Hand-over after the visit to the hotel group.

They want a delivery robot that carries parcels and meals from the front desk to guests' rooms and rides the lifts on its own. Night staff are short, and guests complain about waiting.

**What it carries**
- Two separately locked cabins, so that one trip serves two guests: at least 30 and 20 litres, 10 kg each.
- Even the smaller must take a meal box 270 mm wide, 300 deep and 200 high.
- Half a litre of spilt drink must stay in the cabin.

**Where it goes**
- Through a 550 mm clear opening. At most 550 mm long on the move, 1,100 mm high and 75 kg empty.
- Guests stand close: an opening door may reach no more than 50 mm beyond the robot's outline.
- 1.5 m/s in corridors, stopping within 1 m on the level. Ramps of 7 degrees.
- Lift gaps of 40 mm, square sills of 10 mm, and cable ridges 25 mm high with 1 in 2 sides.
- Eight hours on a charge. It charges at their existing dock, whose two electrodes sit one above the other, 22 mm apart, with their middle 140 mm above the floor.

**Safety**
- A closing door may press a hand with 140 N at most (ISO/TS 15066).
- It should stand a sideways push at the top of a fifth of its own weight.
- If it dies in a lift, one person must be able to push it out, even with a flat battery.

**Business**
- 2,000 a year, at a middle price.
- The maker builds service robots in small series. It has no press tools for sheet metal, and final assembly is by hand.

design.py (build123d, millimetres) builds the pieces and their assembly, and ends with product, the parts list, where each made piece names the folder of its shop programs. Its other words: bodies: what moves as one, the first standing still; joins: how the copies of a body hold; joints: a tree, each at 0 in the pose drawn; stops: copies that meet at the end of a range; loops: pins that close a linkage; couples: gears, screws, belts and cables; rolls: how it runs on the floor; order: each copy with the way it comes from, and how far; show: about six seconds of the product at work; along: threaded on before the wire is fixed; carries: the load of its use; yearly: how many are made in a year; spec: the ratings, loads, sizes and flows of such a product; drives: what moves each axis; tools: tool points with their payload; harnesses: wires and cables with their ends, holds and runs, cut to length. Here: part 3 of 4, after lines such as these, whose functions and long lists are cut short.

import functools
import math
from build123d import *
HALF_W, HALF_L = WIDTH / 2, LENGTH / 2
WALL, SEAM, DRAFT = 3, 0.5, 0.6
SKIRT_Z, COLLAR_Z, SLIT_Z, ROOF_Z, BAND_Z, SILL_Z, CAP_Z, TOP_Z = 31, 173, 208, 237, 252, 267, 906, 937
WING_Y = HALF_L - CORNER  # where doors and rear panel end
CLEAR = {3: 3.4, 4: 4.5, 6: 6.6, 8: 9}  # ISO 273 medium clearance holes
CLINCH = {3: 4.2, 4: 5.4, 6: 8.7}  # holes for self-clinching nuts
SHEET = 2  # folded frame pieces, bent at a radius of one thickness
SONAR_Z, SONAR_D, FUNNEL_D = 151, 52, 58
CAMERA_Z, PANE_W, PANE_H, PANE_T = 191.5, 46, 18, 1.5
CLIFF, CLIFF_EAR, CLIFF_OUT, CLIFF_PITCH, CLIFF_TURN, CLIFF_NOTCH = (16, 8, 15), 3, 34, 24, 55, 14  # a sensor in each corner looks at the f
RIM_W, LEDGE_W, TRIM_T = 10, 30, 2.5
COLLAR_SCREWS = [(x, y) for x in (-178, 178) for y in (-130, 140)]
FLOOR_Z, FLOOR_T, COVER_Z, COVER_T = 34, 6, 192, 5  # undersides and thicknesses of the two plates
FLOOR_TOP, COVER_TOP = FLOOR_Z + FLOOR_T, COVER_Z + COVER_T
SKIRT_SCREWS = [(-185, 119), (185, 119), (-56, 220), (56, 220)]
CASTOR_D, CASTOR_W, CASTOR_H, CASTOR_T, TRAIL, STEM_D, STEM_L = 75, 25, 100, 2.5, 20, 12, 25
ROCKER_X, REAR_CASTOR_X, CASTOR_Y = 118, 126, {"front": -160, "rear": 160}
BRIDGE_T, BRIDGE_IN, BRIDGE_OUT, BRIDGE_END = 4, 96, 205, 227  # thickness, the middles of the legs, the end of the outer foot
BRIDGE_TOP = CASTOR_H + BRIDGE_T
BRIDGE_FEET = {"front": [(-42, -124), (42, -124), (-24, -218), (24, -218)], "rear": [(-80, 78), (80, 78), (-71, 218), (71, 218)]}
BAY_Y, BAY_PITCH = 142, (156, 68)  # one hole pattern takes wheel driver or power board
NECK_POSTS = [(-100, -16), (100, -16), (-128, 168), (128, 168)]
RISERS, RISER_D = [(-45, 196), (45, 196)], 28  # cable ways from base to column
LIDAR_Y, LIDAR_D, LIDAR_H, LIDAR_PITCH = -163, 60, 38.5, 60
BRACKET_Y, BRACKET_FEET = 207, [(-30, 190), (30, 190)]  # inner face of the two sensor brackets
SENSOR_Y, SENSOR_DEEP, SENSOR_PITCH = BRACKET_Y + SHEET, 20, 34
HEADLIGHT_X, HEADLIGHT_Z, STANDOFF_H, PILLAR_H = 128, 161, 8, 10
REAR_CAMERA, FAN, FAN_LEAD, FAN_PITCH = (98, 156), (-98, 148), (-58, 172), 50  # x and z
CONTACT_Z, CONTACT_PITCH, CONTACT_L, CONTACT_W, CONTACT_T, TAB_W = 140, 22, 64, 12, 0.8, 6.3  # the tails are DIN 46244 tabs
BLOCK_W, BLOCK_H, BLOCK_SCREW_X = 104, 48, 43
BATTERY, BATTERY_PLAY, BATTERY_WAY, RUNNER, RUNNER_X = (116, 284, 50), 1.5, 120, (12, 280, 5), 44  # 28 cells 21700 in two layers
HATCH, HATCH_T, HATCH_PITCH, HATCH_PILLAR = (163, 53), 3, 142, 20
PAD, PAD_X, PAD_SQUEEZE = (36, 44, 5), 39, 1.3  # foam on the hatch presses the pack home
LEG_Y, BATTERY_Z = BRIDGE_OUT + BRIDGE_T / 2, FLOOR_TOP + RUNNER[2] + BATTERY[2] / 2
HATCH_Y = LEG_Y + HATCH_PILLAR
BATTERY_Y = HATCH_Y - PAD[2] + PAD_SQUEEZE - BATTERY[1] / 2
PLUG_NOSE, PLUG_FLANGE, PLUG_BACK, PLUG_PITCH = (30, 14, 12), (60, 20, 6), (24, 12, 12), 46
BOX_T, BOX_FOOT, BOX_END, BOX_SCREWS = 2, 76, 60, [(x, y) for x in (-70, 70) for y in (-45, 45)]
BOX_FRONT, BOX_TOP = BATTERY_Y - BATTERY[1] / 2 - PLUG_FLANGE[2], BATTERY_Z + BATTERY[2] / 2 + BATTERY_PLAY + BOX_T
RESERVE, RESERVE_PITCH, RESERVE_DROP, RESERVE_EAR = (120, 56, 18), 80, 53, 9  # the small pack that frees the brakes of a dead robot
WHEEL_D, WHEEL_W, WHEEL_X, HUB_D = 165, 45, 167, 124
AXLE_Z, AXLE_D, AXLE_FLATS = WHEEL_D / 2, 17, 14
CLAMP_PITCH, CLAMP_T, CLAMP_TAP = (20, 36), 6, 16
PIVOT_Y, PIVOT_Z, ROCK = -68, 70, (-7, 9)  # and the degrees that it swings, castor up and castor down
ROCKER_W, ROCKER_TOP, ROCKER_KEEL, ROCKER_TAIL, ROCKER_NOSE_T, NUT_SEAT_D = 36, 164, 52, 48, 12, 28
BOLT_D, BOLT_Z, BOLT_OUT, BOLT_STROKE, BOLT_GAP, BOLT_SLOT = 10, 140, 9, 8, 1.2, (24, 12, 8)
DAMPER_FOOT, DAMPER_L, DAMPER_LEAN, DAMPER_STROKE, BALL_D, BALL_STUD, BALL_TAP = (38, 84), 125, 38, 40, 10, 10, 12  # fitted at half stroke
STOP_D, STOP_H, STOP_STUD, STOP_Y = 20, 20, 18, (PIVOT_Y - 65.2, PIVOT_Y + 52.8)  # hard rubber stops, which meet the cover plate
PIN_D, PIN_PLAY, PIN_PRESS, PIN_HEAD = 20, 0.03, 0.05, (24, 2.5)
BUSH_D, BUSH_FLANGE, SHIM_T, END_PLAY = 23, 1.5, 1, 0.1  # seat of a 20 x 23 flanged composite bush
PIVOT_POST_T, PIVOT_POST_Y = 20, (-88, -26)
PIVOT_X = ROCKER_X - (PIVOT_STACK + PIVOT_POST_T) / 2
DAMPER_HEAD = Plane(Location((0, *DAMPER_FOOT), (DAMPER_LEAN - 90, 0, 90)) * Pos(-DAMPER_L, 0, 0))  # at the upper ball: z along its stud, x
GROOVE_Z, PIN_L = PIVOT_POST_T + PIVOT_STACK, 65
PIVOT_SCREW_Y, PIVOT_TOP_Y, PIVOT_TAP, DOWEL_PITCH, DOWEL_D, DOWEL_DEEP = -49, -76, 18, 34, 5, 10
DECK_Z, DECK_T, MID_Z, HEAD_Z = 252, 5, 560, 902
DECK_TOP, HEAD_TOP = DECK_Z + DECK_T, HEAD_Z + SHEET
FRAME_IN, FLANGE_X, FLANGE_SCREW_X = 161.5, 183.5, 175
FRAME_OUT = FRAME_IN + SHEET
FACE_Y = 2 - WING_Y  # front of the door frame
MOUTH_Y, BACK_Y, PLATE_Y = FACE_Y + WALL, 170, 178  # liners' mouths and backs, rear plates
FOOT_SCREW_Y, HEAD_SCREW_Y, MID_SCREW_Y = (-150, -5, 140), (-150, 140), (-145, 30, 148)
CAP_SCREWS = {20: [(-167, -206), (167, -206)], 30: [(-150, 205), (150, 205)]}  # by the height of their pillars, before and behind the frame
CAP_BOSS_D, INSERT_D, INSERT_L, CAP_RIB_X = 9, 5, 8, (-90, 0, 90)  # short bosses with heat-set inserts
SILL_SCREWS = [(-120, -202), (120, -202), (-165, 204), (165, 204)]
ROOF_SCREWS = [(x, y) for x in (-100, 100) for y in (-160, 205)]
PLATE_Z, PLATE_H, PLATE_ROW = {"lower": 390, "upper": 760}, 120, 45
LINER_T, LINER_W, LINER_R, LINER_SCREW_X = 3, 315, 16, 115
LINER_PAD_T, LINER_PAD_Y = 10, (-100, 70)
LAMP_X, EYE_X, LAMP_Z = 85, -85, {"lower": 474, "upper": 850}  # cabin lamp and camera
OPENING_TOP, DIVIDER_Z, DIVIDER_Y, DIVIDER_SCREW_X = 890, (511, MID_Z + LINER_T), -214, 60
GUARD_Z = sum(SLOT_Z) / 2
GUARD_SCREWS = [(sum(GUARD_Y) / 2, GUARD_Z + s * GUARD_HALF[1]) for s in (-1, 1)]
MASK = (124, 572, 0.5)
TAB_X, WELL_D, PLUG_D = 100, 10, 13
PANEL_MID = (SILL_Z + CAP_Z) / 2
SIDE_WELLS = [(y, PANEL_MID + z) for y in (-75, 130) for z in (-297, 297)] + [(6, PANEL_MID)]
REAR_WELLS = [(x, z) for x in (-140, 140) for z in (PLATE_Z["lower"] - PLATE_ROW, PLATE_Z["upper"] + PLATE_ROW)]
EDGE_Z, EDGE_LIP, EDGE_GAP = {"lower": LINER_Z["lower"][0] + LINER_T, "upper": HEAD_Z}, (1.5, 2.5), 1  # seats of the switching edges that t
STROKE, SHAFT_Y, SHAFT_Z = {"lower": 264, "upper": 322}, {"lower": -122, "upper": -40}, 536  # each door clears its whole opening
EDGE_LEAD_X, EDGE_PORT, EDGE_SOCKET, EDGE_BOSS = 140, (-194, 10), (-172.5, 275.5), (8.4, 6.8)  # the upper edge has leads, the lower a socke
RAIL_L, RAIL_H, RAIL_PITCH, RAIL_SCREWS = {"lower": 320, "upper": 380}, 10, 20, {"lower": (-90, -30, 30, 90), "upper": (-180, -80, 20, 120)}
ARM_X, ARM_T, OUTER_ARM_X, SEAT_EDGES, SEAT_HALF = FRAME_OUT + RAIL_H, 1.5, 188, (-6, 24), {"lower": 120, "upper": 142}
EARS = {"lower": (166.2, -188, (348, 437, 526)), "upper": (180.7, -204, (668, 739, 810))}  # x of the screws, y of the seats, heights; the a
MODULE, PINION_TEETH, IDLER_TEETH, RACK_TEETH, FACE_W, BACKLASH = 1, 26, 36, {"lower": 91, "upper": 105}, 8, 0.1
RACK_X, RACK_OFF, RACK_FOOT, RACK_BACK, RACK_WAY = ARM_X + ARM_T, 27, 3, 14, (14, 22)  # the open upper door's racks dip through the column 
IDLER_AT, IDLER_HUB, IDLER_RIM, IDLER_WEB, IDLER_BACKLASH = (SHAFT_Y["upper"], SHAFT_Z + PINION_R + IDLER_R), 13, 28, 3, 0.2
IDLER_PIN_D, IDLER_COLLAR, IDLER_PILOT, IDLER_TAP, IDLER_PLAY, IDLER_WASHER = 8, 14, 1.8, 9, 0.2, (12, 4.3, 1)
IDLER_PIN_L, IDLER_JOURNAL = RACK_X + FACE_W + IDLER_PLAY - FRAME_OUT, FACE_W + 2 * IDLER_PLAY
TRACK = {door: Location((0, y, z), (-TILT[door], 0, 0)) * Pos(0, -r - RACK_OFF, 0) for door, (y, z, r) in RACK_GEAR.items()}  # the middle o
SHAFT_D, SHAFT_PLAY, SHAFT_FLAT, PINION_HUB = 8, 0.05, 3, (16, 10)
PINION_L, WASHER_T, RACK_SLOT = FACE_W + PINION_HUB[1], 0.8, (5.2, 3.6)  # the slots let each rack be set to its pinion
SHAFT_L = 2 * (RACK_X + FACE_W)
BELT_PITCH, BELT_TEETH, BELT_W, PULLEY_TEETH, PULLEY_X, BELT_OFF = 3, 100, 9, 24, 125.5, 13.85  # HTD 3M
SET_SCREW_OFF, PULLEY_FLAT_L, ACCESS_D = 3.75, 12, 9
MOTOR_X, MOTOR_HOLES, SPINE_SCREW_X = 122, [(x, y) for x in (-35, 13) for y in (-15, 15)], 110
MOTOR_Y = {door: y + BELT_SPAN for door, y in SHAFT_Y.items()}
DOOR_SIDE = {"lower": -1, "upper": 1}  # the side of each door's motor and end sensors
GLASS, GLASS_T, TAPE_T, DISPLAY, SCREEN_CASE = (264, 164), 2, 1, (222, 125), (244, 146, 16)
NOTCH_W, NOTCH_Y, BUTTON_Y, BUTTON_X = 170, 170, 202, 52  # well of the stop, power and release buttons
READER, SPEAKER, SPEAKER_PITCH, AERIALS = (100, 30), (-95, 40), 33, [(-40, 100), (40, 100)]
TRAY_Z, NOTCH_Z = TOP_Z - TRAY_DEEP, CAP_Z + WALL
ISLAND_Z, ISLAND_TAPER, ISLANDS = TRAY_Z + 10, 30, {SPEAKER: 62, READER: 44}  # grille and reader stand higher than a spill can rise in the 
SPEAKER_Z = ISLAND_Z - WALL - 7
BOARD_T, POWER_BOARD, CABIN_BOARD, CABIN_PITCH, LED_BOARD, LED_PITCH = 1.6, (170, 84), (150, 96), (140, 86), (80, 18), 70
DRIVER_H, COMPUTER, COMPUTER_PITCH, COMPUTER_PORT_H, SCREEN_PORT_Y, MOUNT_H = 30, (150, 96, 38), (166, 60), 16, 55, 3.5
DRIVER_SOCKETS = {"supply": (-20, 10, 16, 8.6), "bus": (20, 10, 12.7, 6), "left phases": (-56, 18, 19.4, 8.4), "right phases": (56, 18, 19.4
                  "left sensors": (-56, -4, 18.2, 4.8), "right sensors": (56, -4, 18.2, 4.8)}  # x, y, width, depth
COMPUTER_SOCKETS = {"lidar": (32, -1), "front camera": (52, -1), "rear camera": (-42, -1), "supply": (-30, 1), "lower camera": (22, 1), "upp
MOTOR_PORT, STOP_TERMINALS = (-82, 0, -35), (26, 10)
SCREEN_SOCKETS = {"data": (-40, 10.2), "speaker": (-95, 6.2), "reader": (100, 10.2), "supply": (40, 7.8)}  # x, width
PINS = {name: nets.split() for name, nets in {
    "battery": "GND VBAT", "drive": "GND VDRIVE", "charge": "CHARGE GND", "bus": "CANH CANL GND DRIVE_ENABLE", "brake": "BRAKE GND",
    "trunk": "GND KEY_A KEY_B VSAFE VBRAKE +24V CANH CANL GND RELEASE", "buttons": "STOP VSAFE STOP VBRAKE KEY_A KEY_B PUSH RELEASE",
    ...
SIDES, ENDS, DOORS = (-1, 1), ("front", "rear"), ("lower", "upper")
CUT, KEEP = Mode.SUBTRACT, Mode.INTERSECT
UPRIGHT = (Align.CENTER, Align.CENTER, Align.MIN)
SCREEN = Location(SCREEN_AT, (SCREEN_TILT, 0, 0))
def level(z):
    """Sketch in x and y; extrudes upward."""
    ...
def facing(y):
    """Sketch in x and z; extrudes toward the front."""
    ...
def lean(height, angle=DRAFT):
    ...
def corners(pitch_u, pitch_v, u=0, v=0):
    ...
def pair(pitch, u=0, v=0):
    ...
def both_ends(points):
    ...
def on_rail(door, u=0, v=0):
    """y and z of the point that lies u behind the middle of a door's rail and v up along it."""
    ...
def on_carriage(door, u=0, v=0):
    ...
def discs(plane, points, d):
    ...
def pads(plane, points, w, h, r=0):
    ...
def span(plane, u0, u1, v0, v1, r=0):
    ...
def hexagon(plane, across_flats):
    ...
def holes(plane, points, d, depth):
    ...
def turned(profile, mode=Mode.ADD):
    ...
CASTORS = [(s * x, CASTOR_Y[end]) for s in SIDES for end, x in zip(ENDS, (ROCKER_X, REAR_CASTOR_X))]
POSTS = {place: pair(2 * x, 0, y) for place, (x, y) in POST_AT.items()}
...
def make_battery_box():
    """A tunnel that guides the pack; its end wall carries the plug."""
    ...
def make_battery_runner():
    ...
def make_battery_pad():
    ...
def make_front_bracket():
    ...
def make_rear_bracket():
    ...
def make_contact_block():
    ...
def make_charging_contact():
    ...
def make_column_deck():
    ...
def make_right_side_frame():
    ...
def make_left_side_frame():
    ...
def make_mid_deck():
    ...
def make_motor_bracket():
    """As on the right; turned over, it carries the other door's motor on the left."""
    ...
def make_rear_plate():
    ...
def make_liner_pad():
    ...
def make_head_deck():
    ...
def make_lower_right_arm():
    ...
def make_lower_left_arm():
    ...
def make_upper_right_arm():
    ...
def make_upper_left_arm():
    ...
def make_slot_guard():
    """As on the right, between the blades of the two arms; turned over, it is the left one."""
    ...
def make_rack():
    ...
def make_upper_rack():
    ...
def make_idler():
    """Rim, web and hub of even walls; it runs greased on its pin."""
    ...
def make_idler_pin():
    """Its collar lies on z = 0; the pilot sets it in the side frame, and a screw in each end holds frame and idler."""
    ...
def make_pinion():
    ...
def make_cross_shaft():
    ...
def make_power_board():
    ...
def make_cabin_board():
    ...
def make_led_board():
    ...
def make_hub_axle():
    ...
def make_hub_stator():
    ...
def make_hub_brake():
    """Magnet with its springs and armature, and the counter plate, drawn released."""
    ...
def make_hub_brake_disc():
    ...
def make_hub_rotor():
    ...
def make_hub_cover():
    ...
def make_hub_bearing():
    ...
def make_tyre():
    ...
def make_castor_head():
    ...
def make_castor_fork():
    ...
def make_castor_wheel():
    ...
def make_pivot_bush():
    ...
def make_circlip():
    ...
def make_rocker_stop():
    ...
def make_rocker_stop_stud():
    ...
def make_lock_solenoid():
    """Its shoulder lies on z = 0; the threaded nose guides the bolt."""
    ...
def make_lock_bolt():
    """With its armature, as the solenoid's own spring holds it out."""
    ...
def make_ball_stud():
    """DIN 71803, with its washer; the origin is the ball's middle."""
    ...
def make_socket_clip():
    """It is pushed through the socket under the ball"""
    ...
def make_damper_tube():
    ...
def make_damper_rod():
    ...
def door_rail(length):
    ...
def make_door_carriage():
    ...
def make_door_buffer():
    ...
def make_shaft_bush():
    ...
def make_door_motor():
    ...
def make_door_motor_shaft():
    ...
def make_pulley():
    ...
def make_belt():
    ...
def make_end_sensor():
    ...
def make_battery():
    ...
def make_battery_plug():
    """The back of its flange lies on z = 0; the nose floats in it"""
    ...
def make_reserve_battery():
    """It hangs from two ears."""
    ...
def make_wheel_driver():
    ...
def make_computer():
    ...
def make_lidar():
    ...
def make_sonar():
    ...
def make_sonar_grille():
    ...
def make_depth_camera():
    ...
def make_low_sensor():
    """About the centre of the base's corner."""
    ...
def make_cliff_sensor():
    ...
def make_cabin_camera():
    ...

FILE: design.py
def make_fan():
    with BuildPart() as fan:
        extrude(pads(level(0), [(0, 0)], 60, 60, 4), 15)
        turned([(13, 0), (28.5, 0), (28.5, 15), (13, 15)], CUT)
        with Locations((0, 0, 14)), PolarLocations(20, 4, 45):  # struts
            Box(20, 3, 2)
        with Locations((0, 0, 7)), PolarLocations(19.5, 7):  # blades
            Box(15, 12, 1, rotation=(40, 0, 0))
        holes(level(0), corners(FAN_PITCH, FAN_PITCH), CLEAR[4], 15)
    return fan.part


def make_touch_panel():
    with BuildPart() as panel:
        extrude(pads(level(0), [(0, 0)], *GLASS, 5), -GLASS_T)
        extrude(pads(level(0), [(0, 0)], *SCREEN_CASE[:2], 4), -SCREEN_CASE[2])
        extrude(pads(level(0), [(0, 0)], *DISPLAY), -1, mode=CUT)
        for x, w in SCREEN_SOCKETS.values():
            extrude(pads(level(-SCREEN_CASE[2]), [(x, SCREEN_PORT_Y)], w, 6), 5, mode=CUT)
    return panel.part


def make_display():
    with BuildPart() as display:
        extrude(pads(level(0), [(0, 0)], *DISPLAY), -1)
    return display.part


def make_speaker():
    with BuildPart() as speaker:
        extrude(pads(level(0), [(0, 0)], 40, 40, 4), -2.5)
        turned([(0, 0), (17, 0), (17, -2.5), (11, -9), (12, -9), (12, -18), (0, -18)])
        turned([(0, 0), (16, 0), (5, -5), (0, -3.5)], CUT)
        holes(level(0), corners(SPEAKER_PITCH, SPEAKER_PITCH), CLEAR[3], -2.5)
    return speaker.part


def make_speaker_membrane():
    with BuildPart() as membrane:
        extrude(discs(level(0), [(0, 0)], 39), -0.3)
    return membrane.part


def make_aerial():
    with BuildPart() as aerial:
        extrude(pads(level(0), [(0, 0)], 50, 16, 1), -1)
    return aerial.part


def make_fingerprint_reader():
    with BuildPart() as reader:
        turned([(0, 1), (8, 1), (11, 2.5), (14, 2.5, 1), (14, 0), (12.5, 0), (12.5, -17), (0, -17)])
    return reader.part


def make_stop_button():
    with BuildPart() as body:
        turned([(0, 10), (14.5, 10, 2), (14.5, 0), (11, 0), (11, -18), (0, -18)])
    return body.part


def make_stop_button_head():
    with BuildPart() as head:
        turned([(0, 10), (9, 10), (9, 17), (15, 19), (15, 28, 3), (0, 30)])
    return head.part


def make_stop_contacts():
    with BuildPart() as contacts:
        extrude(pads(level(-18), [(0, 0)], 38, 20, 2), -27)
        holes(level(-45), corners(*STOP_TERMINALS), 3.5, 6)
    return contacts.part


def make_push_button():
    with BuildPart() as button:
        turned([(0, 2), (6, 2), (6, 1), (6.5, 1), (6.5, 2), (8.5, 2), (9.5, 0), (8, 0), (8, -26), (0, -26)])
    return button.part


# ---- Bought: fasteners and small parts
def panel_nut(d):
    with BuildPart() as nut:
        extrude(hexagon(level(0), d + 4), -3)
        Hole(d / 2)
    return nut.part


def make_castor_nut():
    with BuildPart() as nut:
        extrude(hexagon(level(0), 18), 12)
        turned([(0, 0), (13, 0), (13, 1.8), (8.5, 3.6), (0, 3.6)])
        Hole(STEM_D / 2)
    return nut.part


def make_dowel():
    with BuildPart() as dowel:
        Cylinder(DOWEL_D / 2, DOWEL_DEEP + FLOOR_T, align=UPRIGHT)
        lead_ins(dowel, DOWEL_D, 0.5)
    return dowel.part


def clinch_nut(d):
    body, high = {3: (6.3, 1.5), 4: (7.9, 2), 6: (11, 4)}[d]
    with BuildPart() as nut:
        turned([(d / 2, -0.9), (CLINCH[d] / 2, -0.9), (CLINCH[d] / 2, 0), (body / 2, 0), (body / 2, high), (d / 2, high)])
    return nut.part


def grommet(hole, panel):
    r, lip = hole / 2, min(2, hole / 10)
    with BuildPart() as part:
        turned([(r - 2.5, -2.5, 1), (r + lip, -2.5, 1), (r + lip, 0), (r, 0), (r, panel), (r + lip, panel), (r + lip, panel + 2.5, 1), (r - 2.5, panel + 2.5, 1)])
    return part.part


def make_hole_plug():
    ribs = [p for z in (-1, -3, -5) for p in ((WELL_D / 2 - 0.5, z), (WELL_D / 2 - 0.5, z - 0.6), (WELL_D / 2 + 0.04 + lean(z - 0.6), z - 0.6))]  # barbs, drawn as the well squeezes them
    with BuildPart() as plug:
        turned([(0, 0), (PLUG_D / 2, 0, 0.4), (PLUG_D / 2, -1), *ribs, (WELL_D / 2 - 0.5, -7), (WELL_D / 2 - 1.4, -7), (WELL_D / 2 - 1.4, -1), (0, -1)])
    return plug.part


def pillar(d, height):
    """Hexagon standoff with a stud below and a thread above."""
    with BuildPart() as part:
        extrude(hexagon(level(0), {3: 5.5, 4: 7}[d]), height)
        extrude(discs(level(0), [(0, 0)], d), -6)
        holes(level(height), [(0, 0)], d, -7)
    return part.part


def make_insert():
    with BuildPart() as insert:
        extrude(discs(level(0), [(0, 0)], INSERT_D), -INSERT_L)
        holes(level(0), [(0, 0)], 4, -INSERT_L)
    return insert.part


def make_tie_mount():
    """The bundle lies along x; the tie passes under the saddle."""
    with BuildPart() as mount:
        extrude(pads(level(0), [(0, 0)], 13, 13, 1.5), 1)
        extrude(pads(level(0), [(0, 0)], 8, 5), MOUNT_H)
        extrude(span(facing(0), -2.2, 2.2, 1, MOUNT_H - 1), 3, both=True, mode=CUT)
    return mount.part


@functools.cache
def screw(name):
    """A standard screw by its name; the head bears on z = 0."""
    standard, size = name.split()
    d, length = map(float, size.split("x"))
    r, tip = d / 2, 0.12 * d
    shank = [(0, -length), (r - tip, -length), (r, tip - length), (r, 0)]
    with BuildPart() as part:
        if standard == "ISO7380":
            head, high, key = {3: (5.7, 1.65, 2), 4: (7.6, 2.2, 2.5), 6: (10.5, 3.3, 4), 8: (14, 4.4, 5)}[d]
            turned(shank + [(head / 2, 0), (head / 2, 0.2 * high), (0.32 * head, high, 0.3 * d), (0, high)])
        elif standard == "ISO4762":
            head, high, key = {3: (5.5, 3, 2.5), 6: (10, 6, 5)}[d]
            turned(shank + [(head / 2, 0), (head / 2, high, 0.1 * d), (0, high)])
        elif standard == "ISO4026":
            high, key = 0, 2
            turned(shank + [(0, 0)])
        else:
            high, key = 0.83 * d, 0.6 * d
            turned([(0, -length), (0.1 * d, -length), (r, 0.8 * d - length), (r, 0), (0.95 * d, 0), (0.95 * d, high, 0.35 * d), (0, high)])
        extrude(hexagon(level(high), key), -0.35 * d, mode=CUT)
    return part.part


# ---- Places
UP, DOWN, FRONT, REAR, RIGHT, LEFT = (0, 0, 1), (0, 0, -1), (0, -1, 0), (0, 1, 0), (1, 0, 0), (-1, 0, 0)
HAND = {-1: "left", 1: "right"}


def at(point, z=UP, x=None):
    """A piece's origin at the point, with its z and x along these ways."""
    return Plane(point, x or (REAR if z[0] else LEFT if z == REAR else RIGHT), z).location


def lying(points, z, way=UP):
    return [at((x, y, z), way) for x, y in points]


def on_face(points, y, way):
    return [at((x, y, z), way) for x, z in points]


def on_side(points, x, sides=SIDES, turn=None):
    return [at((s * x, y, z), (s, 0, 0), turn) for s in sides for y, z in points]


def on_track(door, points, x, sides=SIDES):
    """As on_side, turned with that door's rails."""
    return on_side(points, x, sides, tuple(Plane(TRACK[door]).y_dir))


HUBS = on_side([(0, AXLE_Z)], WHEEL_X)
PIVOTS = on_side([(PIVOT_Y, PIVOT_Z)], PIVOT_X - PIVOT_POST_T / 2)
ROCKER_STOPS = lying([(s * ROCKER_X, y) for s in SIDES for y in STOP_Y], ROCKER_TOP)
LOCKS = on_side([(PIVOT_Y, BOLT_Z)], PIVOT_X - PIVOT_POST_T / 2)
DAMPER_HEADS = [Pos(s * PIVOT_X, 0, 0) * DAMPER_HEAD.location for s in SIDES]
DAMPER_FEET = [at((s * PIVOT_X, *DAMPER_FOOT), (-s, 0, 0), tuple(-DAMPER_HEAD.x_dir)) for s in SIDES]
PLUG_AT = at((0, BOX_FRONT, BATTERY_Z), REAR)
CAP_PILLARS = {height: lying(points, HEAD_TOP + height, DOWN) for height, points in CAP_SCREWS.items()}
SHAFT_ENDS = [(SHAFT_Y[door], SHAFT_Z) for door in DOORS]
MOTORS = [at((s * MOTOR_X, MOTOR_Y[door], SHAFT_Z), (s, 0, 0), (0, s, 0)) for door, s in DOOR_SIDE.items()]
PULLEYS = [p for door, s in DOOR_SIDE.items() for p in on_side([(SHAFT_Y[door], SHAFT_Z), (MOTOR_Y[door], SHAFT_Z)], PULLEY_X, [s], DOWN)]
PINIONS = [at((s * SHAFT_L / 2, y, z), (-s, 0, 0), DOWN) for s in SIDES for y, z in SHAFT_ENDS]
IDLERS = [at((s * SHAFT_L / 2, *IDLER_AT), (-s, 0, 0), DOWN) * Rot(0, 0, 180 / IDLER_TEETH) for s in SIDES]
END_SENSORS = [p for door, s in DOOR_SIDE.items() for p in on_track(door, END_SENSOR_AT[door], FRAME_OUT, [s])]
BUFFERS = [p for s in SIDES for door in DOORS for p in on_track(door, BUFFER_AT[door], FRAME_OUT, [s])]
PLATE_BACK = PLATE_Y + SHEET
POWER_BOARD_AT = at((0, BAY_Y, BRIDGE_TOP + PILLAR_H))
CABIN_BOARD_AT = at((0, PLATE_Y + STANDOFF_H, PLATE_Z["upper"]), REAR)
RESERVE_AT = at((0, PLATE_BACK, PLATE_Z["upper"] - RESERVE_DROP), REAR)
DRIVER_AT, COMPUTER_AT = at((0, -BAY_Y, BRIDGE_TOP)), at((0, PLATE_BACK, PLATE_Z["lower"]), REAR)
LED_BOARDS = on_face(pair(2 * HEADLIGHT_X, 0, HEADLIGHT_Z), -BRACKET_Y - STANDOFF_H, FRONT) + on_face([(LAMP_X, z) for z in LAMP_Z.values()], PLATE_Y + BOARD_T, FRONT)
DIVIDER_WELLS = pair(2 * DIVIDER_SCREW_X, 0, SHAFT_Z)
SPINE_SCREWS = corners(2 * SPINE_SCREW_X, 16, 0, SHAFT_Z)

# Each joint's screws: their piece, and where the heads bear.
SCREWS = {
    "bridges": ("Screw M6x16 with nylon patch", lying(BRIDGE_FEET["front"] + BRIDGE_FEET["rear"], FLOOR_Z, DOWN)),
    "battery box": ("Screw M4x6 with nylon patch", lying(BOX_SCREWS, FLOOR_TOP + BOX_T)),
    "battery plug": ("Screw M3x6 with nylon patch", on_face(pair(PLUG_PITCH, 0, BATTERY_Z), BOX_FRONT - BOX_T, FRONT)),
    **{f"{place} posts": ("Screw M6x16 with nylon patch", lying(points, FLOOR_Z if place == "side" else CASTOR_H, DOWN)) for place, points in POSTS.items()},
    "cover": ("Screw M6x16 with nylon patch", lying(sum(POSTS.values(), []), COVER_TOP)),
    **{f"{HAND[s]} clamp": ("Clamp screw", lying(corners(*CLAMP_PITCH, s * ROCKER_X), AXLE_Z - AXLE_FLATS / 2 - CLAMP_T, DOWN)) for s in SIDES},
    "pivot feet": ("Screw M8x20 with nylon patch", lying(PIVOT_SCREWS, FLOOR_Z, DOWN)),
    "pivot heads": ("Screw M8x20 with nylon patch", lying(PIVOT_TOPS, COVER_TOP)),
    "neck feet": ("Screw M8x16 with nylon patch", lying(NECK_POSTS, COVER_Z, DOWN)),
    "deck": ("Screw M8x16 with nylon patch", lying(NECK_POSTS, DECK_TOP)),
    "brackets": ("Screw M4x6 with nylon patch", lying(both_ends(BRACKET_FEET), BRIDGE_TOP + SHEET)),
    "frame feet": ("Screw M4x8 with nylon patch", lying(FOOT_SCREWS, DECK_TOP + SHEET)),
    "mid deck": ("Screw M4x6 with nylon patch", on_side([(y, SHAFT_Z) for y in MID_SCREW_Y], FRAME_OUT)),
    "head deck": ("Screw M4x6 with nylon patch", lying([(s * FLANGE_SCREW_X, y) for s in SIDES for y in HEAD_SCREW_Y], HEAD_TOP)),
    "motor brackets": ("Screw M4x6 with nylon patch", on_face(SPINE_SCREWS, MOUTH_Y, FRONT) + on_face(SPINE_SCREWS, BACK_Y, REAR)),
    "rear plates": ("Screw M4x6 with nylon patch", on_face([p for z in PLATE_Z.values() for p in corners(2 * FLANGE_SCREW_X, 2 * PLATE_ROW, 0, z)], PLATE_BACK, REAR)),
    "computer": ("Screw M4x6 with nylon patch", on_face(corners(*COMPUTER_PITCH, 0, PLATE_Z["lower"]), PLATE_BACK + 2, REAR)),
    "door frame": ("Screw M4x8 with nylon patch", on_face(DIVIDER_WELLS, FACE_Y, FRONT)),
    "side panels": ("Screw M4x8 with nylon patch", on_side(SIDE_WELLS, FRAME_OUT + WALL)),
    "rear panel": ("Screw M4x8 with nylon patch", on_face(REAR_WELLS, PLATE_BACK + WALL, REAR)),
    "hatch": ("Screw M4x8 with nylon patch", on_face(HATCH_SCREWS, HATCH_Y + HATCH_T, REAR)),
    "reserve": ("Screw M4x6 with nylon patch", [RESERVE_AT * Pos(*p, 2) for p in pair(RESERVE_PITCH)]),
    "slot guards": ("Screw M4x6 with nylon patch", on_side(GUARD_SCREWS, FRAME_OUT + ARM_T)),
    "skirts": ("Screw M4x8 with nylon patch", lying(both_ends(SKIRT_SCREWS), SKIRT_Z, DOWN)),
    **{f"{door} motor": ("Screw M4x8 with nylon patch", [place * Pos(*p, SHEET) for p in MOTOR_HOLES]) for door, place in zip(DOORS, MOTORS)},
    "collar": ("Screw M4x20 with nylon patch", lying(COLLAR_SCREWS, SLIT_Z - WALL + TRIM_T)),
    "fan": ("Screw M4x20 with nylon patch", on_face(corners(FAN_PITCH, FAN_PITCH, *FAN), SENSOR_Y + 15, REAR)),
    "rails": ("Rail screw", on_side(RAIL_HOLES, FRAME_OUT + 3)),
    **{f"{door} carriages": ("Screw M3x4 with nylon patch", on_side(CARRIAGE_HOLES[door], RACK_X)) for door in DOORS},
    **{f"{door} racks": ("Screw M3x6 with nylon patch", on_side(RACK_HOLES[door], RACK_X + RACK_FOOT)) for door in DOORS},
    "buffers and sensors": ("Screw M3x8 with nylon patch", [place * Pos(0, 0, 4) for place in BUFFERS + END_SENSORS]),
    **{f"{door} pinions": ("Screw M3x8 with nylon patch", on_side([(SHAFT_Y[door], SHAFT_Z)], SHAFT_L / 2 + WASHER_T)) for door in DOORS},
    "idler pins": ("Screw M4x8 with nylon patch", [at((s * (FRAME_IN - IDLER_WASHER[2]), *IDLER_AT), (-s, 0, 0)) for s in SIDES]),
    "idlers": ("Screw M4x8 with nylon patch", on_side([IDLER_AT], FRAME_OUT + IDLER_PIN_L + IDLER_WASHER[2])),
    "driver": ("Screw M3x6 with nylon patch", lying(corners(*BAY_PITCH, 0, -BAY_Y), BRIDGE_TOP + 2)),
    "power board": ("Screw M3x6 with nylon patch", [POWER_BOARD_AT * Pos(*p, BOARD_T) for p in POWER_HOLES]),
    "cabin board": ("Screw M3x6 with nylon patch", [CABIN_BOARD_AT * Pos(*p, BOARD_T) for p in CABIN_HOLES]),
    "front sensors": ("Screw M3x6 with nylon patch", on_face(FRONT_SENSOR_HOLES, -BRACKET_Y, REAR) + on_face(HEADLIGHT_HOLES, -BRACKET_Y - STANDOFF_H - BOARD_T, FRONT)),
    "rear camera": ("Screw M3x6 with nylon patch", on_face(pair(SENSOR_PITCH, *REAR_CAMERA), BRACKET_Y, FRONT)),
    "lidar": ("Screw M3x10 with nylon patch", lying(corners(LIDAR_PITCH, LIDAR_PITCH, 0, LIDAR_Y), COVER_TOP + 4)),
    "low sensors": ("Screw M3x10 with nylon patch", lying(LOW_HOLES, FLOOR_Z, DOWN)),
    "cliff sensors": ("Screw M3x8 with nylon patch", lying(CLIFF_HOLES, FLOOR_TOP + CLIFF_EAR)),
    "contact block": ("Shell screw", on_face(pair(2 * BLOCK_SCREW_X, 0, CONTACT_Z), BRACKET_Y, FRONT)),
    "sill": ("Long shell screw", lying(SILL_SCREWS, DECK_Z, DOWN)),
    "slit roof": ("Long shell screw", lying(ROOF_SCREWS, DECK_TOP)),
    **{f"{door} door": ("Shell screw", on_face([(s * x, z) for s in SIDES for z in heights], y + ARM_T, REAR)) for door, (x, y, heights) in EARS.items()},
    **{f"{cabin} cabin": ("Shell screw", on_face(pair(LED_PITCH, LAMP_X, z), PLATE_Y + BOARD_T, REAR) + on_face(pair(SENSOR_PITCH, EYE_X, z), PLATE_Y + 2, REAR)) for cabin, z in LAMP_Z.items()},
    "liners": ("Shell screw", on_face([p for z in PLATE_Z.values() for p in pair(2 * LINER_SCREW_X, 0, z)], PLATE_BACK, REAR)),
    "speaker": ("Shell screw", lying(corners(SPEAKER_PITCH, SPEAKER_PITCH, *SPEAKER), SPEAKER_Z - 2.5, DOWN)),
    "cap": ("Screw M4x8 with nylon patch", lying(CAP_HOLES, HEAD_Z, DOWN)),
}
SCREW_KINDS = {**{f"Screw {size} with nylon patch": f"ISO7380 {size}" for size in "M3x4 M3x6 M3x8 M3x10 M4x6 M4x8 M4x20 M6x16 M8x16 M8x20".split()},
               "Rail screw": "ISO4762 M3x8", "Clamp screw": "ISO4762 M6x20", "Set screw": "ISO4026 M4x5",  # these three are bought with a nylon patch too
               "Shell screw": "TAPPING 2.9x9.5", "Long shell screw": "TAPPING 2.9x13"}

# Joints whose screws run in self-clinching nuts: the thread, the depth from head to nut, and the sheet that holds the nut at a point. All
CLINCHED = {
    "bridges": (6, FLOOR_T + BRIDGE_T, lambda p: "Castor bridge-1" if p.Y > 0 else "Driver bridge-1"),
    "fan": (4, 15 + SHEET, lambda p: "Rear bracket-1"),
    "mid deck": (4, 2 * SHEET, lambda p: "Mid deck-1"),
    "door frame": (4, WALL + SHEET, lambda p: "Mid deck-1"),
    "motor brackets": (4, 2 * SHEET, lambda p: f"Motor bracket-{1 + (p.X > 0)}"),
    "computer": (4, 2 + SHEET, lambda p: "Rear plate-1"),
    "reserve": (4, 2 + SHEET, lambda p: "Rear plate-2"),
    "rear panel": (4, WALL + SHEET, lambda p: f"Rear plate-{1 + (p.Z > MID_Z)}"),
    **{joint: (d, grip + SHEET, lambda p: f"{'Right' if p.X > 0 else 'Left'} side frame-1")
       for joint, d, grip in (("head deck", 4, SHEET), ("rear plates", 4, SHEET), ("side panels", 4, WALL), ("slot guards", 4, ARM_T), ("rails", 3, 3), ("buffers and sensors", 3, 4))},
    **{f"{door} racks": (3, RACK_FOOT + ARM_T, lambda p, door=door: f"{door.capitalize()} {'right' if p.X > 0 else 'left'} arm-1") for door in DOORS},
}
NUTS = {d: [(host(place.position), place * Location((0, 0, -depth), (180, 0, 0))) for joint, (size, depth, host) in CLINCHED.items() if size == d for place in SCREWS[joint][1]] for d in CLINCH}


def fastener(kind):
    return screw(SCREW_KINDS[kind].replace(" M", " "))


def all_screws(kind):
    return [place * fastener(kind) for piece, places in SCREWS.values() if piece == kind for place in places]


def copies(places, piece):
    return [place * piece for place in places]


# Tie mounts: the copy each is stuck to, its place, the face's normal, the way and the diameter of the bundle. All
TIES = {
    **{name: ("Battery box-1", (x, y, BOX_TOP), UP, FRONT, d) for name, x, y, d in (("left_brake", -50, 45, 3), ("drive", -30, 0, 6.4), ("battery", -12, 10, 7),
                                                                                   ("bolts", 8, 20, 3.4), ("front_way", 26, 0, 8), ("right_brake", 50, 45, 3))},
    **{f"{HAND[s]}_motor": (f"Pivot post-{n}", (s * (PIVOT_X - PIVOT_POST_T / 2), PIVOT_Y + 8, 166), (-s, 0, 0), FRONT, 8.4) for n, s in enumerate(SIDES, 1)},
    "driver_top": ("Wheel driver-1", (0, -BAY_Y - 10, BRIDGE_TOP + DRIVER_H), UP, FRONT, 6.6),
    **{f"{HAND[s]}_wing": ("Front bracket-1", (s * 85, -BRACKET_Y, 135), REAR, (s, 0, 0), 4) for s in SIDES},
    **{f"{HAND[s]}_tip": ("Front bracket-1", (s * 158, -BRACKET_Y, 132), REAR, (s, 0, 0), 3.2) for s in SIDES},
    **{f"{HAND[s]}_tail": ("Castor bridge-1", (s * 150, 185, BRIDGE_TOP), UP, (s, 0, 0), 2.2) for s in SIDES},
    "tail_mid": ("Rear bracket-1", (0, 196, BRIDGE_TOP + SHEET), UP, LEFT, 2.2),
    "tail_fork": ("Castor bridge-1", (100, 185, BRIDGE_TOP), UP, RIGHT, 3),
    "neck_front": ("Cover plate-1", (0, -60, COVER_TOP), UP, REAR, 3.2),
    "neck_mid": ("Cover plate-1", (-19, 30, COVER_TOP), UP, REAR, 3.2),
    "neck_rear": ("Cover plate-1", (-38, 120, COVER_TOP), UP, REAR, 3.2),
    "cover_front": ("Cover plate-1", (0, -130, COVER_Z), DOWN, REAR, 3.2),
    "cover_mid": ("Cover plate-1", (0, 0, COVER_Z), DOWN, REAR, 3.2),
    "cover_rear": ("Cover plate-1", (-10, 100, COVER_Z), DOWN, REAR, 3.2),
    "trunk_low": ("Rear plate-1", (102, PLATE_BACK, 350), REAR, UP, 7),
    "trunk_mid": ("Rear plate-1", (102, PLATE_BACK, 420), REAR, UP, 7),
    "trunk_high": ("Mid deck-1", (56, BACK_Y, SHAFT_Z), REAR, UP, 7),
    "computer": ("Mid deck-1", (30, BACK_Y, SHAFT_Z), REAR, DOWN, 4.4),
    "lamp_way": ("Mid deck-1", (88, BACK_Y, SHAFT_Z), REAR, DOWN, 2),
    "divider": ("Mid deck-1", (0, 110, MID_Z - SHEET), DOWN, FRONT, 6.8),
    **{f"{door}_{name}": (f"{HAND[s].capitalize()} side frame-1", (s * FRAME_OUT, y, z), (s, 0, 0), REAR, 2.6) for (door, s), top_y in zip(DOOR_SIDE.items(), (-10, 30))
       for name, y, z in (("foot", -10, 274), ("heel", 105, 274), ("top", top_y, END_SENSOR_AT[door][1][1]), ("nape", 105, END_SENSOR_AT[door][1][1]))},
    **{f"{door}_{name}": (f"Rear plate-{n}", (s * 125, PLATE_BACK, z), REAR, way, 2.6) for door, s in DOOR_SIDE.items()
       for name, n, z, way in (("plate", 1, 425, UP), ("rise", 2, 712, UP), ("fall", 2, 810, DOWN))},
    "video_low": ("Rear plate-2", (-92, PLATE_BACK, 712), REAR, UP, 5.6),
    "video_high": ("Rear plate-2", (-92, PLATE_BACK, 775), REAR, UP, 5.6),
    **{f"head_{HAND[s]}": ("Head deck-1", (s * 110, 135, HEAD_TOP), UP, FRONT, 3.2) for s in SIDES},
    "lower_edge": ("Left side frame-1", (-FRAME_OUT, -120, 274), LEFT, REAR, 2),
    "upper_edge": ("Head deck-1", (EDGE_LEAD_X, -150, HEAD_TOP), UP, REAR, 2),
    "head_mid": ("Head deck-1", (EDGE_LEAD_X, 0, HEAD_TOP), UP, REAR, 2),
}

if __name__ == "__main__":
    assembly = Compound(children=[
        Location() * make_bottom_plate(),  # Bottom plate-1

        Location() * make_cover_plate(),  # Cover plate-1
        Location() * make_driver_bridge(),  # Driver bridge-1
        Location() * make_castor_bridge(),  # Castor bridge-1
        *copies(lying(CASTORS, CASTOR_H), make_castor_head()),  # Castor head
        *copies([at((x, y, BRIDGE_TOP if y > 0 else CASTOR_H + ROCKER_NOSE_T)) for x, y in CASTORS], make_castor_nut()),  # Castor nut
        *copies(lying(CASTORS, CASTOR_H), make_castor_fork()),  # Castor fork
        *copies([at((x, y + TRAIL, CASTOR_D / 2), RIGHT) for x, y in CASTORS], make_castor_wheel()),  # Castor wheel
        *copies(lying(POSTS["front"] + POSTS["rear"], BRIDGE_TOP), make_chassis_post()),  # Chassis post
        *copies(lying(NECK_POSTS, COVER_TOP), make_neck_post()),  # Neck post
        *copies(lying(POSTS["side"], FLOOR_TOP), make_side_post()),  # Side post
        *copies(lying(pair(2 * PIVOT_X), 0), make_pivot_post()),  # Pivot post
        *copies(lying(DOWELS, FLOOR_TOP + DOWEL_DEEP, DOWN), make_dowel()),  # Dowel
        *copies(PIVOTS, make_pivot_pin()),  # Pivot pin
        *copies([pin * Pos(0, 0, z) for pin in PIVOTS for z in (PIVOT_POST_T, GROOVE_Z - SHIM_T)], ring(28, PIN_D + 0.1, SHIM_T)),  # Pivot shim
        *copies([pin * Pos(0, 0, GROOVE_Z) for pin in PIVOTS], make_circlip()),  # Circlip
        *copies([at((s * ROCKER_X + k * ROCKER_W / 2, PIVOT_Y, PIVOT_Z), (k, 0, 0)) for s in SIDES for k in SIDES], make_pivot_bush()),  # Pivot bush
        *copies(lying(pair(2 * ROCKER_X), 0), make_rocker()),  # Rocker
        *copies(ROCKER_STOPS, make_rocker_stop()),  # Rocker stop
        *copies(ROCKER_STOPS, make_rocker_stop_stud()),  # Rocker stop stud
        *copies(LOCKS, make_lock_solenoid()),  # Lock solenoid
        *copies(LOCKS, make_lock_bolt()),  # Lock bolt
        *copies(DAMPER_HEADS + DAMPER_FEET, make_ball_stud()),  # Ball stud
        *copies(DAMPER_HEADS, make_damper_tube()),  # Damper tube
        *copies(DAMPER_FEET, make_damper_rod()),  # Damper rod
        *copies(DAMPER_HEADS + DAMPER_FEET, make_socket_clip()),  # Socket clip
        *copies(lying(pair(2 * ROCKER_X), AXLE_Z - AXLE_FLATS / 2 - CLAMP_T), make_axle_clamp()),  # Axle clamp
        *copies(HUBS, make_hub_axle()),  # Hub axle
        *copies(HUBS, make_hub_stator()),  # Hub stator
        *copies(HUBS, make_hub_brake()),  # Hub brake
        *copies(HUBS, make_hub_brake_disc()),  # Hub brake disc
        *copies(HUBS, make_hub_rotor()),  # Hub rotor
        *copies(HUBS, make_hub_cover()),  # Hub cover
        *copies([hub * Pos(0, 0, z) for hub in HUBS for z in (-19, 9)], make_hub_bearing()),  # Hub bearing
        *copies(HUBS, make_tyre()),  # Tyre
        *copies(lying(pair(2 * RUNNER_X, 0, BATTERY_Y), FLOOR_TOP), make_battery_runner()),  # Battery runner
        Location() * make_battery_box(),  # Battery box-1
        PLUG_AT * make_battery_plug(),  # Battery plug-1
        Pos(0, BATTERY_Y, BATTERY_Z) * make_battery(),  # Battery-1
        *copies(on_face(pair(2 * PAD_X, 0, BATTERY_Z), HATCH_Y, FRONT), make_battery_pad()),  # Battery pad
        at((0, HATCH_Y, BATTERY_Z), REAR) * make_battery_hatch(),  # Battery hatch-1
        *copies(on_face(HATCH_SCREWS, LEG_Y, REAR) + CAP_PILLARS[20], pillar(4, 20)),  # Pillar M4x20
        *copies(CAP_PILLARS[30], pillar(4, 30)),  # Pillar M4x30
        *copies(CAP_PILLARS[20] + CAP_PILLARS[30], make_insert()),  # Insert
        RESERVE_AT * make_reserve_battery(),  # Reserve battery-1
        DRIVER_AT * make_wheel_driver(),  # Wheel driver-1
        *copies(lying(PILLARS, BRIDGE_TOP), pillar(3, PILLAR_H)),  # Board pillar
        POWER_BOARD_AT * make_power_board(),  # Power board-1
        Location() * make_front_bracket(),  # Front bracket-1
        Location() * make_rear_bracket(),  # Rear bracket-1
        at((0, -SENSOR_Y, SONAR_Z), FRONT) * make_sonar(),  # Sonar-1
        at((0, 2.6 - SENSOR_Y - SENSOR_DEEP, SONAR_Z), FRONT) * make_sonar_grille(),  # Sonar grille-1
        *copies(on_face([(0, CAMERA_Z)], -SENSOR_Y, FRONT) + on_face([REAR_CAMERA], SENSOR_Y, REAR), make_depth_camera()),  # Depth camera
        *copies(on_face([(0, CAMERA_Z)], PANE_T + 0.2 - HALF_L, FRONT) + on_face([REAR_CAMERA], HALF_L - PANE_T - 0.2, REAR), make_camera_window()),  # Camera window
        *copies(LOW_SENSORS, make_low_sensor()),  # Low sensor
        *copies(CLIFF_SENSORS, make_cliff_sensor()),  # Cliff sensor
        *copies(LED_BOARDS, make_led_board()),  # LED board
        *copies(on_face(HEADLIGHT_HOLES, -BRACKET_Y, FRONT) + [CABIN_BOARD_AT * Pos(*p, -STANDOFF_H) for p in CABIN_HOLES], ring(4.2, 3, STANDOFF_H)),  # Standoff
        *copies(on_face([FAN], SENSOR_Y, REAR), make_fan()),  # Fan
        at((0, SENSOR_Y, CONTACT_Z), REAR) * make_contact_block(),  # Contact block-1
        *copies(on_face([(0, CONTACT_Z + s * CONTACT_PITCH / 2) for s in SIDES], HALF_L + 2, REAR), make_charging_contact()),  # Charging contact
        Pos(0, LIDAR_Y, COVER_TOP) * make_lidar(),  # Lidar-1
        Location() * make_front_skirt(),  # Front skirt-1
        Location() * make_rear_skirt(),  # Rear skirt-1
        Location() * make_left_light_lens(),  # Left light lens-1
        Location() * make_right_light_lens(),  # Right light lens-1
        *copies([Rot(0, 0, 180), Location()], make_bumper()),  # Bumper
        Location() * make_collar(),  # Collar-1
        Location() * make_slit_deck(),  # Slit deck-1
        *copies(lying(RISERS, COVER_Z), grommet(RISER_D, COVER_T)),  # Base grommet
        *copies(lying(RISERS, DECK_Z), grommet(RISER_D, DECK_T)),  # Deck grommet
        at((0, BACK_Y, SHAFT_Z), FRONT) * grommet(20, SHEET),  # Divider grommet-1
        Location() * make_slit_roof(),  # Slit roof-1
        Location() * make_column_deck(),  # Column deck-1
        Location() * make_sill(),  # Sill-1
        Location() * make_left_side_frame(),  # Left side frame-1
        Location() * make_right_side_frame(),  # Right side frame-1
        Location() * make_mid_deck(),  # Mid deck-1
        Location() * make_head_deck(),  # Head deck-1
        *copies(on_face([(0, z) for z in PLATE_Z.values()], PLATE_Y, REAR), make_rear_plate()),  # Rear plate
        *copies([Location((0, 0, SHAFT_Z), (0, turn, 0)) for turn in (180, 0)], make_motor_bracket()),  # Motor bracket
        *copies(MOTORS, make_door_motor()),  # Door motor
        *copies([at(place.position, (s, 0, 0), DOWN) for s, place in zip(SIDES, MOTORS)], make_door_motor_shaft()),  # Door motor shaft
        *copies(PULLEYS, make_pulley()),  # Pulley
        *copies([at((s * (PULLEY_X + BELT_OFF), SHAFT_Y[door], SHAFT_Z), RIGHT) for door, s in DOOR_SIDE.items()], make_belt()),  # Belt
        *copies(on_side(SHAFT_ENDS, 0, [1], DOWN), make_cross_shaft()),  # Cross shaft
        *copies(on_side(SHAFT_ENDS, FRAME_OUT), make_shaft_bush()),  # Shaft bush
        *copies(PINIONS, make_pinion()),  # Pinion
        *copies(on_side(SHAFT_ENDS, SHAFT_L / 2), ring(9, 3.2, WASHER_T)),  # Pinion washer
        *copies([place * at((SHAFT_FLAT - SHAFT_PLAY / 2 + 5, 0, SET_SCREW_OFF), RIGHT) for place in PULLEYS], fastener("Set screw")),  # Set screw
        *copies(on_side([IDLER_AT], FRAME_OUT), make_idler_pin()),  # Idler pin
        *copies(IDLERS, make_idler()),  # Idler
        *copies(on_side([IDLER_AT], FRAME_IN - IDLER_WASHER[2]) + on_side([IDLER_AT], FRAME_OUT + IDLER_PIN_L), ring(*IDLER_WASHER)),  # Idler washer
        *copies(on_track("lower", [on_rail("lower")], FRAME_OUT), door_rail(RAIL_L["lower"])),  # Door rail
        *copies(on_track("upper", [on_rail("upper")], FRAME_OUT), door_rail(RAIL_L["upper"])),  # Upper door rail
        *copies(on_track("lower", [on_carriage("lower")], FRAME_OUT), make_door_carriage()),  # Door carriage
        *copies(on_track("upper", [on_carriage("upper")], FRAME_OUT), make_door_carriage()),  # Upper door carriage
        *copies(on_track("lower", [on_carriage("lower", RACK_OFF)], RACK_X), make_rack()),  # Rack
        *copies(on_track("upper", [on_carriage("upper", RACK_OFF)], RACK_X), make_upper_rack()),  # Upper rack
        *copies(BUFFERS, make_door_buffer()),  # Door buffer
        *copies(END_SENSORS, make_end_sensor()),  # End sensor
        Location() * make_lower_left_arm(),  # Lower left arm-1
        Location() * make_lower_right_arm(),  # Lower right arm-1
        Location() * make_upper_left_arm(),  # Upper left arm-1
        Location() * make_upper_right_arm(),  # Upper right arm-1
        Location() * make_lower_door(),  # Lower door-1
        Location() * make_upper_door(),  # Upper door-1
        *copies([Location((0, 0, GUARD_Z), (0, turn, 0)) for turn in (180, 0)], make_slot_guard()),  # Slot guard
        Location() * make_lower_door_edge(),  # Lower door edge-1
        Location() * make_upper_door_edge(),  # Upper door edge-1
        Pos(EDGE_LEAD_X, EDGE_PORT[0], HEAD_Z) * grommet(EDGE_PORT[1], SHEET),  # Head grommet-1
        Location() * make_door_frame(),  # Door frame-1
        *copies(lying([(0, y) for y in LINER_PAD_Y], DECK_TOP), make_liner_pad()),  # Liner pad
        Location() * make_lower_liner(),  # Lower liner-1
        at((0, LINER_T - WING_Y, EDGE_Z["lower"]), FRONT) * make_lower_dam(),  # Lower dam-1
        Location() * make_upper_liner(),  # Upper liner-1
        *copies(on_face([(LAMP_X, z) for z in LAMP_Z.values()], BACK_Y, REAR), make_lamp_window()),  # Lamp window
        *copies(on_face([(EYE_X, z) for z in LAMP_Z.values()], PLATE_Y, REAR), make_cabin_camera()),  # Cabin camera
        COMPUTER_AT * make_computer(),  # Computer-1
        CABIN_BOARD_AT * make_cabin_board(),  # Cabin board-1
        *copies([Location((0, 0, 2 * PANEL_MID), (0, 180, 0)), Location()], make_side_panel()),  # Side panel
        *copies([at((s * (HALF_W - WALL - 4), FACE_Y + WALL + MASK[0] / 2, PANEL_MID), (-s, 0, 0)) for s in SIDES], make_slot_mask()),  # Slot mask
        Location() * make_rear_panel(),  # Rear panel-1
        *copies(on_face(DIVIDER_WELLS, DIVIDER_Y, FRONT) + on_side(SIDE_WELLS, HALF_W) + on_face(REAR_WELLS, HALF_L, REAR), make_hole_plug()),  # Hole plug
        Location() * make_cap(),  # Cap-1
        SCREEN * Pos(0, 0, -GLASS_T - TAPE_T) * make_screen_tape(),  # Screen tape-1
        SCREEN * make_touch_panel(),  # Touch panel-1
        SCREEN * make_display(),  # Display-1
        Pos(*SPEAKER, SPEAKER_Z) * make_speaker(),  # Speaker-1
        Pos(*SPEAKER, ISLAND_Z - WALL) * make_speaker_membrane(),  # Speaker membrane-1
        *copies(lying(AERIALS, TRAY_Z - WALL), make_aerial()),  # Aerial
        Pos(*READER, ISLAND_Z) * make_fingerprint_reader(),  # Fingerprint reader-1
        Pos(*READER, ISLAND_Z - WALL) * panel_nut(25),  # Reader nut-1
        Pos(0, BUTTON_Y, NOTCH_Z) * make_stop_button(),  # Emergency stop button-1
        Pos(0, BUTTON_Y, NOTCH_Z) * make_stop_button_head(),  # Emergency stop head-1
        Pos(0, BUTTON_Y, NOTCH_Z) * make_stop_contacts(),  # Emergency stop contacts-1
        Pos(0, BUTTON_Y, CAP_Z) * panel_nut(22),  # Emergency stop nut-1
        Pos(-BUTTON_X, BUTTON_Y, NOTCH_Z) * make_push_button(),  # Push button-1
        Pos(-BUTTON_X, BUTTON_Y, CAP_Z) * panel_nut(16),  # Button nut-1
        Pos(BUTTON_X, BUTTON_Y, NOTCH_Z) * make_push_button(),  # Release button-1
        Pos(BUTTON_X, BUTTON_Y, CAP_Z) * panel_nut(16),  # Release nut-1
        *copies([at(point, normal, along) for _, point, normal, along, _ in TIES.values()], make_tie_mount()),  # Tie mount
        *copies([place for _, place in NUTS[3]], clinch_nut(3)),  # Clinch nut M3
        *copies([place for _, place in NUTS[4]], clinch_nut(4)),  # Clinch nut M4
        *copies([place for _, place in NUTS[6]], clinch_nut(6)),  # Clinch nut M6
        *all_screws("Screw M3x4 with nylon patch"),  # Screw M3x4 with nylon patch
        *all_screws("Screw M3x6 with nylon patch"),  # Screw M3x6 with nylon patch
        *all_screws("Screw M3x8 with nylon patch"),  # Screw M3x8 with nylon patch
        *all_screws("Screw M3x10 with nylon patch"),  # Screw M3x10 with nylon patch
        *all_screws("Screw M4x6 with nylon patch"),  # Screw M4x6 with nylon patch
        *all_screws("Screw M4x8 with nylon patch"),  # Screw M4x8 with nylon patch
        *all_screws("Screw M4x20 with nylon patch"),  # Screw M4x20 with nylon patch
        *all_screws("Screw M6x16 with nylon patch"),  # Screw M6x16 with nylon patch
        *all_screws("Screw M8x16 with nylon patch"),  # Screw M8x16 with nylon patch
        *all_screws("Screw M8x20 with nylon patch"),  # Screw M8x20 with nylon patch
        *all_screws("Rail screw"),  # Rail screw
        *all_screws("Clamp screw"),  # Clamp screw
        *all_screws("Shell screw"),  # Shell screw
        *all_screws("Long shell screw"),  # Long shell screw
    ])


# ---- Wiring
def header(board, ref):
    return {"board": board, "ref": ref}


def socket(copy, kind, point, out, row=RIGHT, **more):
    return {"on": copy, "by": kind, "at": [round(v, 2) for v in point], "out": tuple(out), "row": row, **more}


def lead(copy, point, out, row=RIGHT):
    return socket(copy, "lead", point, out, row)


def driver_port(name, kind):
    return socket("Wheel driver-1", kind, (DRIVER_AT * Pos(*DRIVER_SOCKETS[name][:2], DRIVER_H)).position, UP)


def computer_port(name, kind="USB-A", **more):
    x, way = COMPUTER_SOCKETS[name]
    return socket("Computer-1", kind, (COMPUTER_AT * Pos(x, way * COMPUTER[1] / 2, COMPUTER_PORT_H)).position, (0, 0, way), **more)


def screen_port(x, kind, **more):
    return socket("Touch panel-1", kind, (SCREEN * Pos(x, SCREEN_PORT_Y, -SCREEN_CASE[2])).position, -Plane(SCREEN).z_dir, **more)


def cliff_leads(end):
    return {f"{HAND[s]}_cliff": lead(f"Cliff sensor-{n}", (CLIFF_SENSORS[n - 1] * Pos(0, -1, CLIFF[2])).position, UP) for n, s in enumerate(SIDES, 1 + 2 * ENDS.index(end))}


def cliff_wires(end, source, start):
    return [wire for k, side in enumerate(HAND.values()) for wire in wires(PINS[f"{end} {side} cliff"], source, f"{side}_cliff", "AWG26", 0.03, start + 3 * k)]


def tie(name):
    _, point, normal, along, d = TIES[name]
    return {"tie": f"Tie mount-{list(TIES).index(name) + 1}", "at": tuple(Vector(point) + Vector(normal) * (MOUNT_H + d / 2)), "along": along}


def colour(net, k):
    return "black" if net == "GND" else "red" if net[0] in "+V" else ("white", "yellow", "green", "blue", "orange", "violet", "grey", "brown")[k % 8]


def wires(nets, source, target, size, amps, start=1):
    """One wire a net: from the source's pins, counted from start, to the target's, counted from 1."""
    return [[net, f"{source}.{start + k}", f"{target}.{k + 1}", f"{size} {colour(net, k)}", amps] for k, net in enumerate(nets)]


def cable(kind, d, nets, source, target, amps, start=1):
    return {"kind": kind, "d": d, "from": source, "to": target, "cores": [[net, str(start + k), str(k + 1), colour(net, k), amps] for k, net in enumerate(nets)]}


def usb(source, target):
    return {"kind": "USB cable", "d": 3.2, "from": source, "to": target, "amps": 0.5}


def harness(name, after, ends, runs, wires=(), cables=(), **breakouts):
    stations = [item for run in runs for item in (run["via"] if isinstance(run, dict) else run) if isinstance(item, str)]
    holds = {**{item: tie(item) for item in stations if item in TIES}, **{key: {"at": point, "along": along} for key, (point, along) in breakouts.items()}}
    return {"name": name, "after": after, "ends": ends, "holds": holds, "runs": runs, "wires": list(wires), "cables": list(cables)}


def covered(cover, *via):
    return {"via": list(via), "cover": cover}


def end_harness(door, ref, n, tails, edge=None, edge_runs=()):
    """A door's two end sensors, from copy n on, and the switching edge that shares their plug."""
    s, ((foot_y, foot_z), (_, top_z)) = DOOR_SIDE[door], END_SENSOR_AT[door]
    sensors = {end: lead(f"End sensor-{k}", (END_SENSORS[k - 1] * Pos(5, 0, 2)).position, Plane(TRACK[door]).y_dir, UP) for k, end in enumerate(("foot", "top"), n)}
    runs = [["foot", tails[0], (s * (FRAME_OUT + 3), foot_y + 26, min(foot_z, 278)), f"{door}_foot", 116, f"{door}_heel", 240, (s * 160, 180, 284), (s * 128, 187, 318), f"{door}_plate", 290, f"{door}_rise", 110, (s * 95, 208, 765), "board"],
            ["top", tails[1], f"{door}_top", tails[2], f"{door}_nape", tails[3], (s * 168, 160, max(top_z, 850)), (s * 156, 180, 866), (s * 128, 187, 845), f"{door}_fall", 90, (s * 100, 206, 780), "board"]]
    return harness(f"{door.capitalize()} ends", CABIN, {"board": header(CABIN, ref), **sensors, **(edge or {})}, [*runs, *edge_runs],
                   wires(PINS[f"{door} edge"], "board", "edge", "AWG26", 0.01, 7) if edge else (),
                   [cable("3x0.08 sensor cable", 2.6, PINS[f"{door} ends"][k:k + 3], "board", end, 0.02, k + 1) for k, end in ((0, "foot"), (3, "top"))])


POWER, CABIN = "Power board-1", "Cabin board-1"
PHASES, HALLS = ["U", "V", "W"], ["+5V", "GND", "HALL_U", "HALL_V", "HALL_W", "A", "B", "NTC"]

# Rails
#   VBAT    battery, 25.9 V, through its floating plug (Battery), the gauge's shunt and a 15 A fuse; the power button closes the main relay. The dock charges it through a 7 A fuse and an ideal diode (Charge).
#   VDRIVE  precharged, then closed by the stop relay; 9 A at rated torque and speed: wheel driver (Drive supply), set to draw 12 A at most, which gives peak torque at a crawl.
#   +24V    fuse 5 A: the 12 V converters of both boards (Trunk).
#   VSAFE   +24V through a 2 A fuse and the stop button's first contact (Buttons): the stop relay's coil and the precharge. No capacitor holds it up.
#   VBRAKE  the same through its second contact: both wheel brakes, 0.9 A, both rocker bolts, 0.35 A, and the driver's enable input. Either contact alone stops the wheels, and the controller reads both and VDRIVE.
#   VDOOR   +24V through a 2 A fuse and a switch that a timer opens 0.5 s after VSAFE falls: both door bridges. A closing door backs off in that time (stop category 1).
#   KEY_A   VBAT through a 2 A fuse: power button.
#   PUSH    KEY_A or, through a 2 A fuse, the reserve battery (Reserve), each by a diode: the release button, which frees the brakes while it is held.
#           So the robot can be pushed with its battery flat, tripped or drawn out; the reserve lasts 40 minutes, and its own charger fills it from +12V_AUX.
#   +12V    5 A at most on each board: computer with its USB units, 2 A (Computer).
#   +12V_AUX  behind a 1.5 A fuse on each board: sonar, low and cliff sensors, headlights and fan, 0.5 A; screen, lamps, end sensors and the reserve's charger, 1.1 A.
#   +3V3    0.5 A on each board: controller, CAN, door encoders.
# Units
#   hub motors, Hall sensors, encoders: wheel driver (Left motor, Right motor), on CAN (Front), set to brake with 5 N m at most, which keeps the body level
#   wheel brakes: power board (Left motor, Right motor); springs close them at a stop, at switching off and at any loss of power
#   rocker bolts: a switch of the power board (Bolts) draws them only for sills, gaps, ridges and the ends of ramps; they are out on floors and ramps, and when the robot stands, is pushed or has no power
#   door motors and encoders: bridges U5 and U6 of the cabin board (Door motors), which reads their current; lamps: its switches
#   end sensors (Lower ends, Upper ends) and door edges (Lower ends, Screen supply): its inputs; a closing door slows to 30 mm/s for its last 60, the upper for its last 120 and while it opens past the sill
#   sonar, low sensors, headlights (Front), bumpers and cliff sensors (Front, Rear), fan (Fan): power board, which closes the brakes when a cliff sensor loses the floor
#   lidar, depth and cabin cameras, screen: USB ports of the computer; speaker, reader, aerials: touch panel
HARNESSES = [
    harness("Battery", POWER, {"pack": lead("Battery plug-1", (PLUG_AT * Pos(0, PLUG_BACK[1] / 2, -7.5)).position, UP), "board": {**header(POWER, "J1"), "keyed": "pins here, sockets for the driver"}},
            [covered("sleeve", "pack", 120, (-2, -70, 104), (-6, -45, 114), "battery", 145, (-14, 60, 135), (-16, 90, 166), "board")], wires(PINS["battery"], "board", "pack", "AWG14 silicone", 12)),
    harness("Charge", POWER, {"board": header(POWER, "J3"), **{pole: socket(f"Charging contact-{n}", "spade 6.3", (-CONTACT_L / 2, BRACKET_Y, CONTACT_Z + s * CONTACT_PITCH / 2), FRONT, UP)
                                                               for n, s, pole in ((1, -1, "minus"), (2, 1, "plus"))}},
            [covered("sleeve", "board", 53, (-6, 130, 148), "fork"), ["fork", 46, "minus"], ["fork", 39, "plus"]],
            [["CHARGE", "board.1", "plus.1", "AWG18 red", 5], ["GND", "board.2", "minus.1", "AWG18 black", 5]], fork=((-20, 160, 150), REAR)),
    harness("Drive supply", POWER, {"board": header(POWER, "J2"), "driver": driver_port("supply", "XT60")},
            [["board", 160, (-54, 92, 166), (-38, 55, 132), "drive", 190, (-24, -60, 122), (-20, -100, 170), (-20, -120, 176), "driver"]], wires(PINS["drive"], "board", "driver", "AWG14 silicone", 9)),
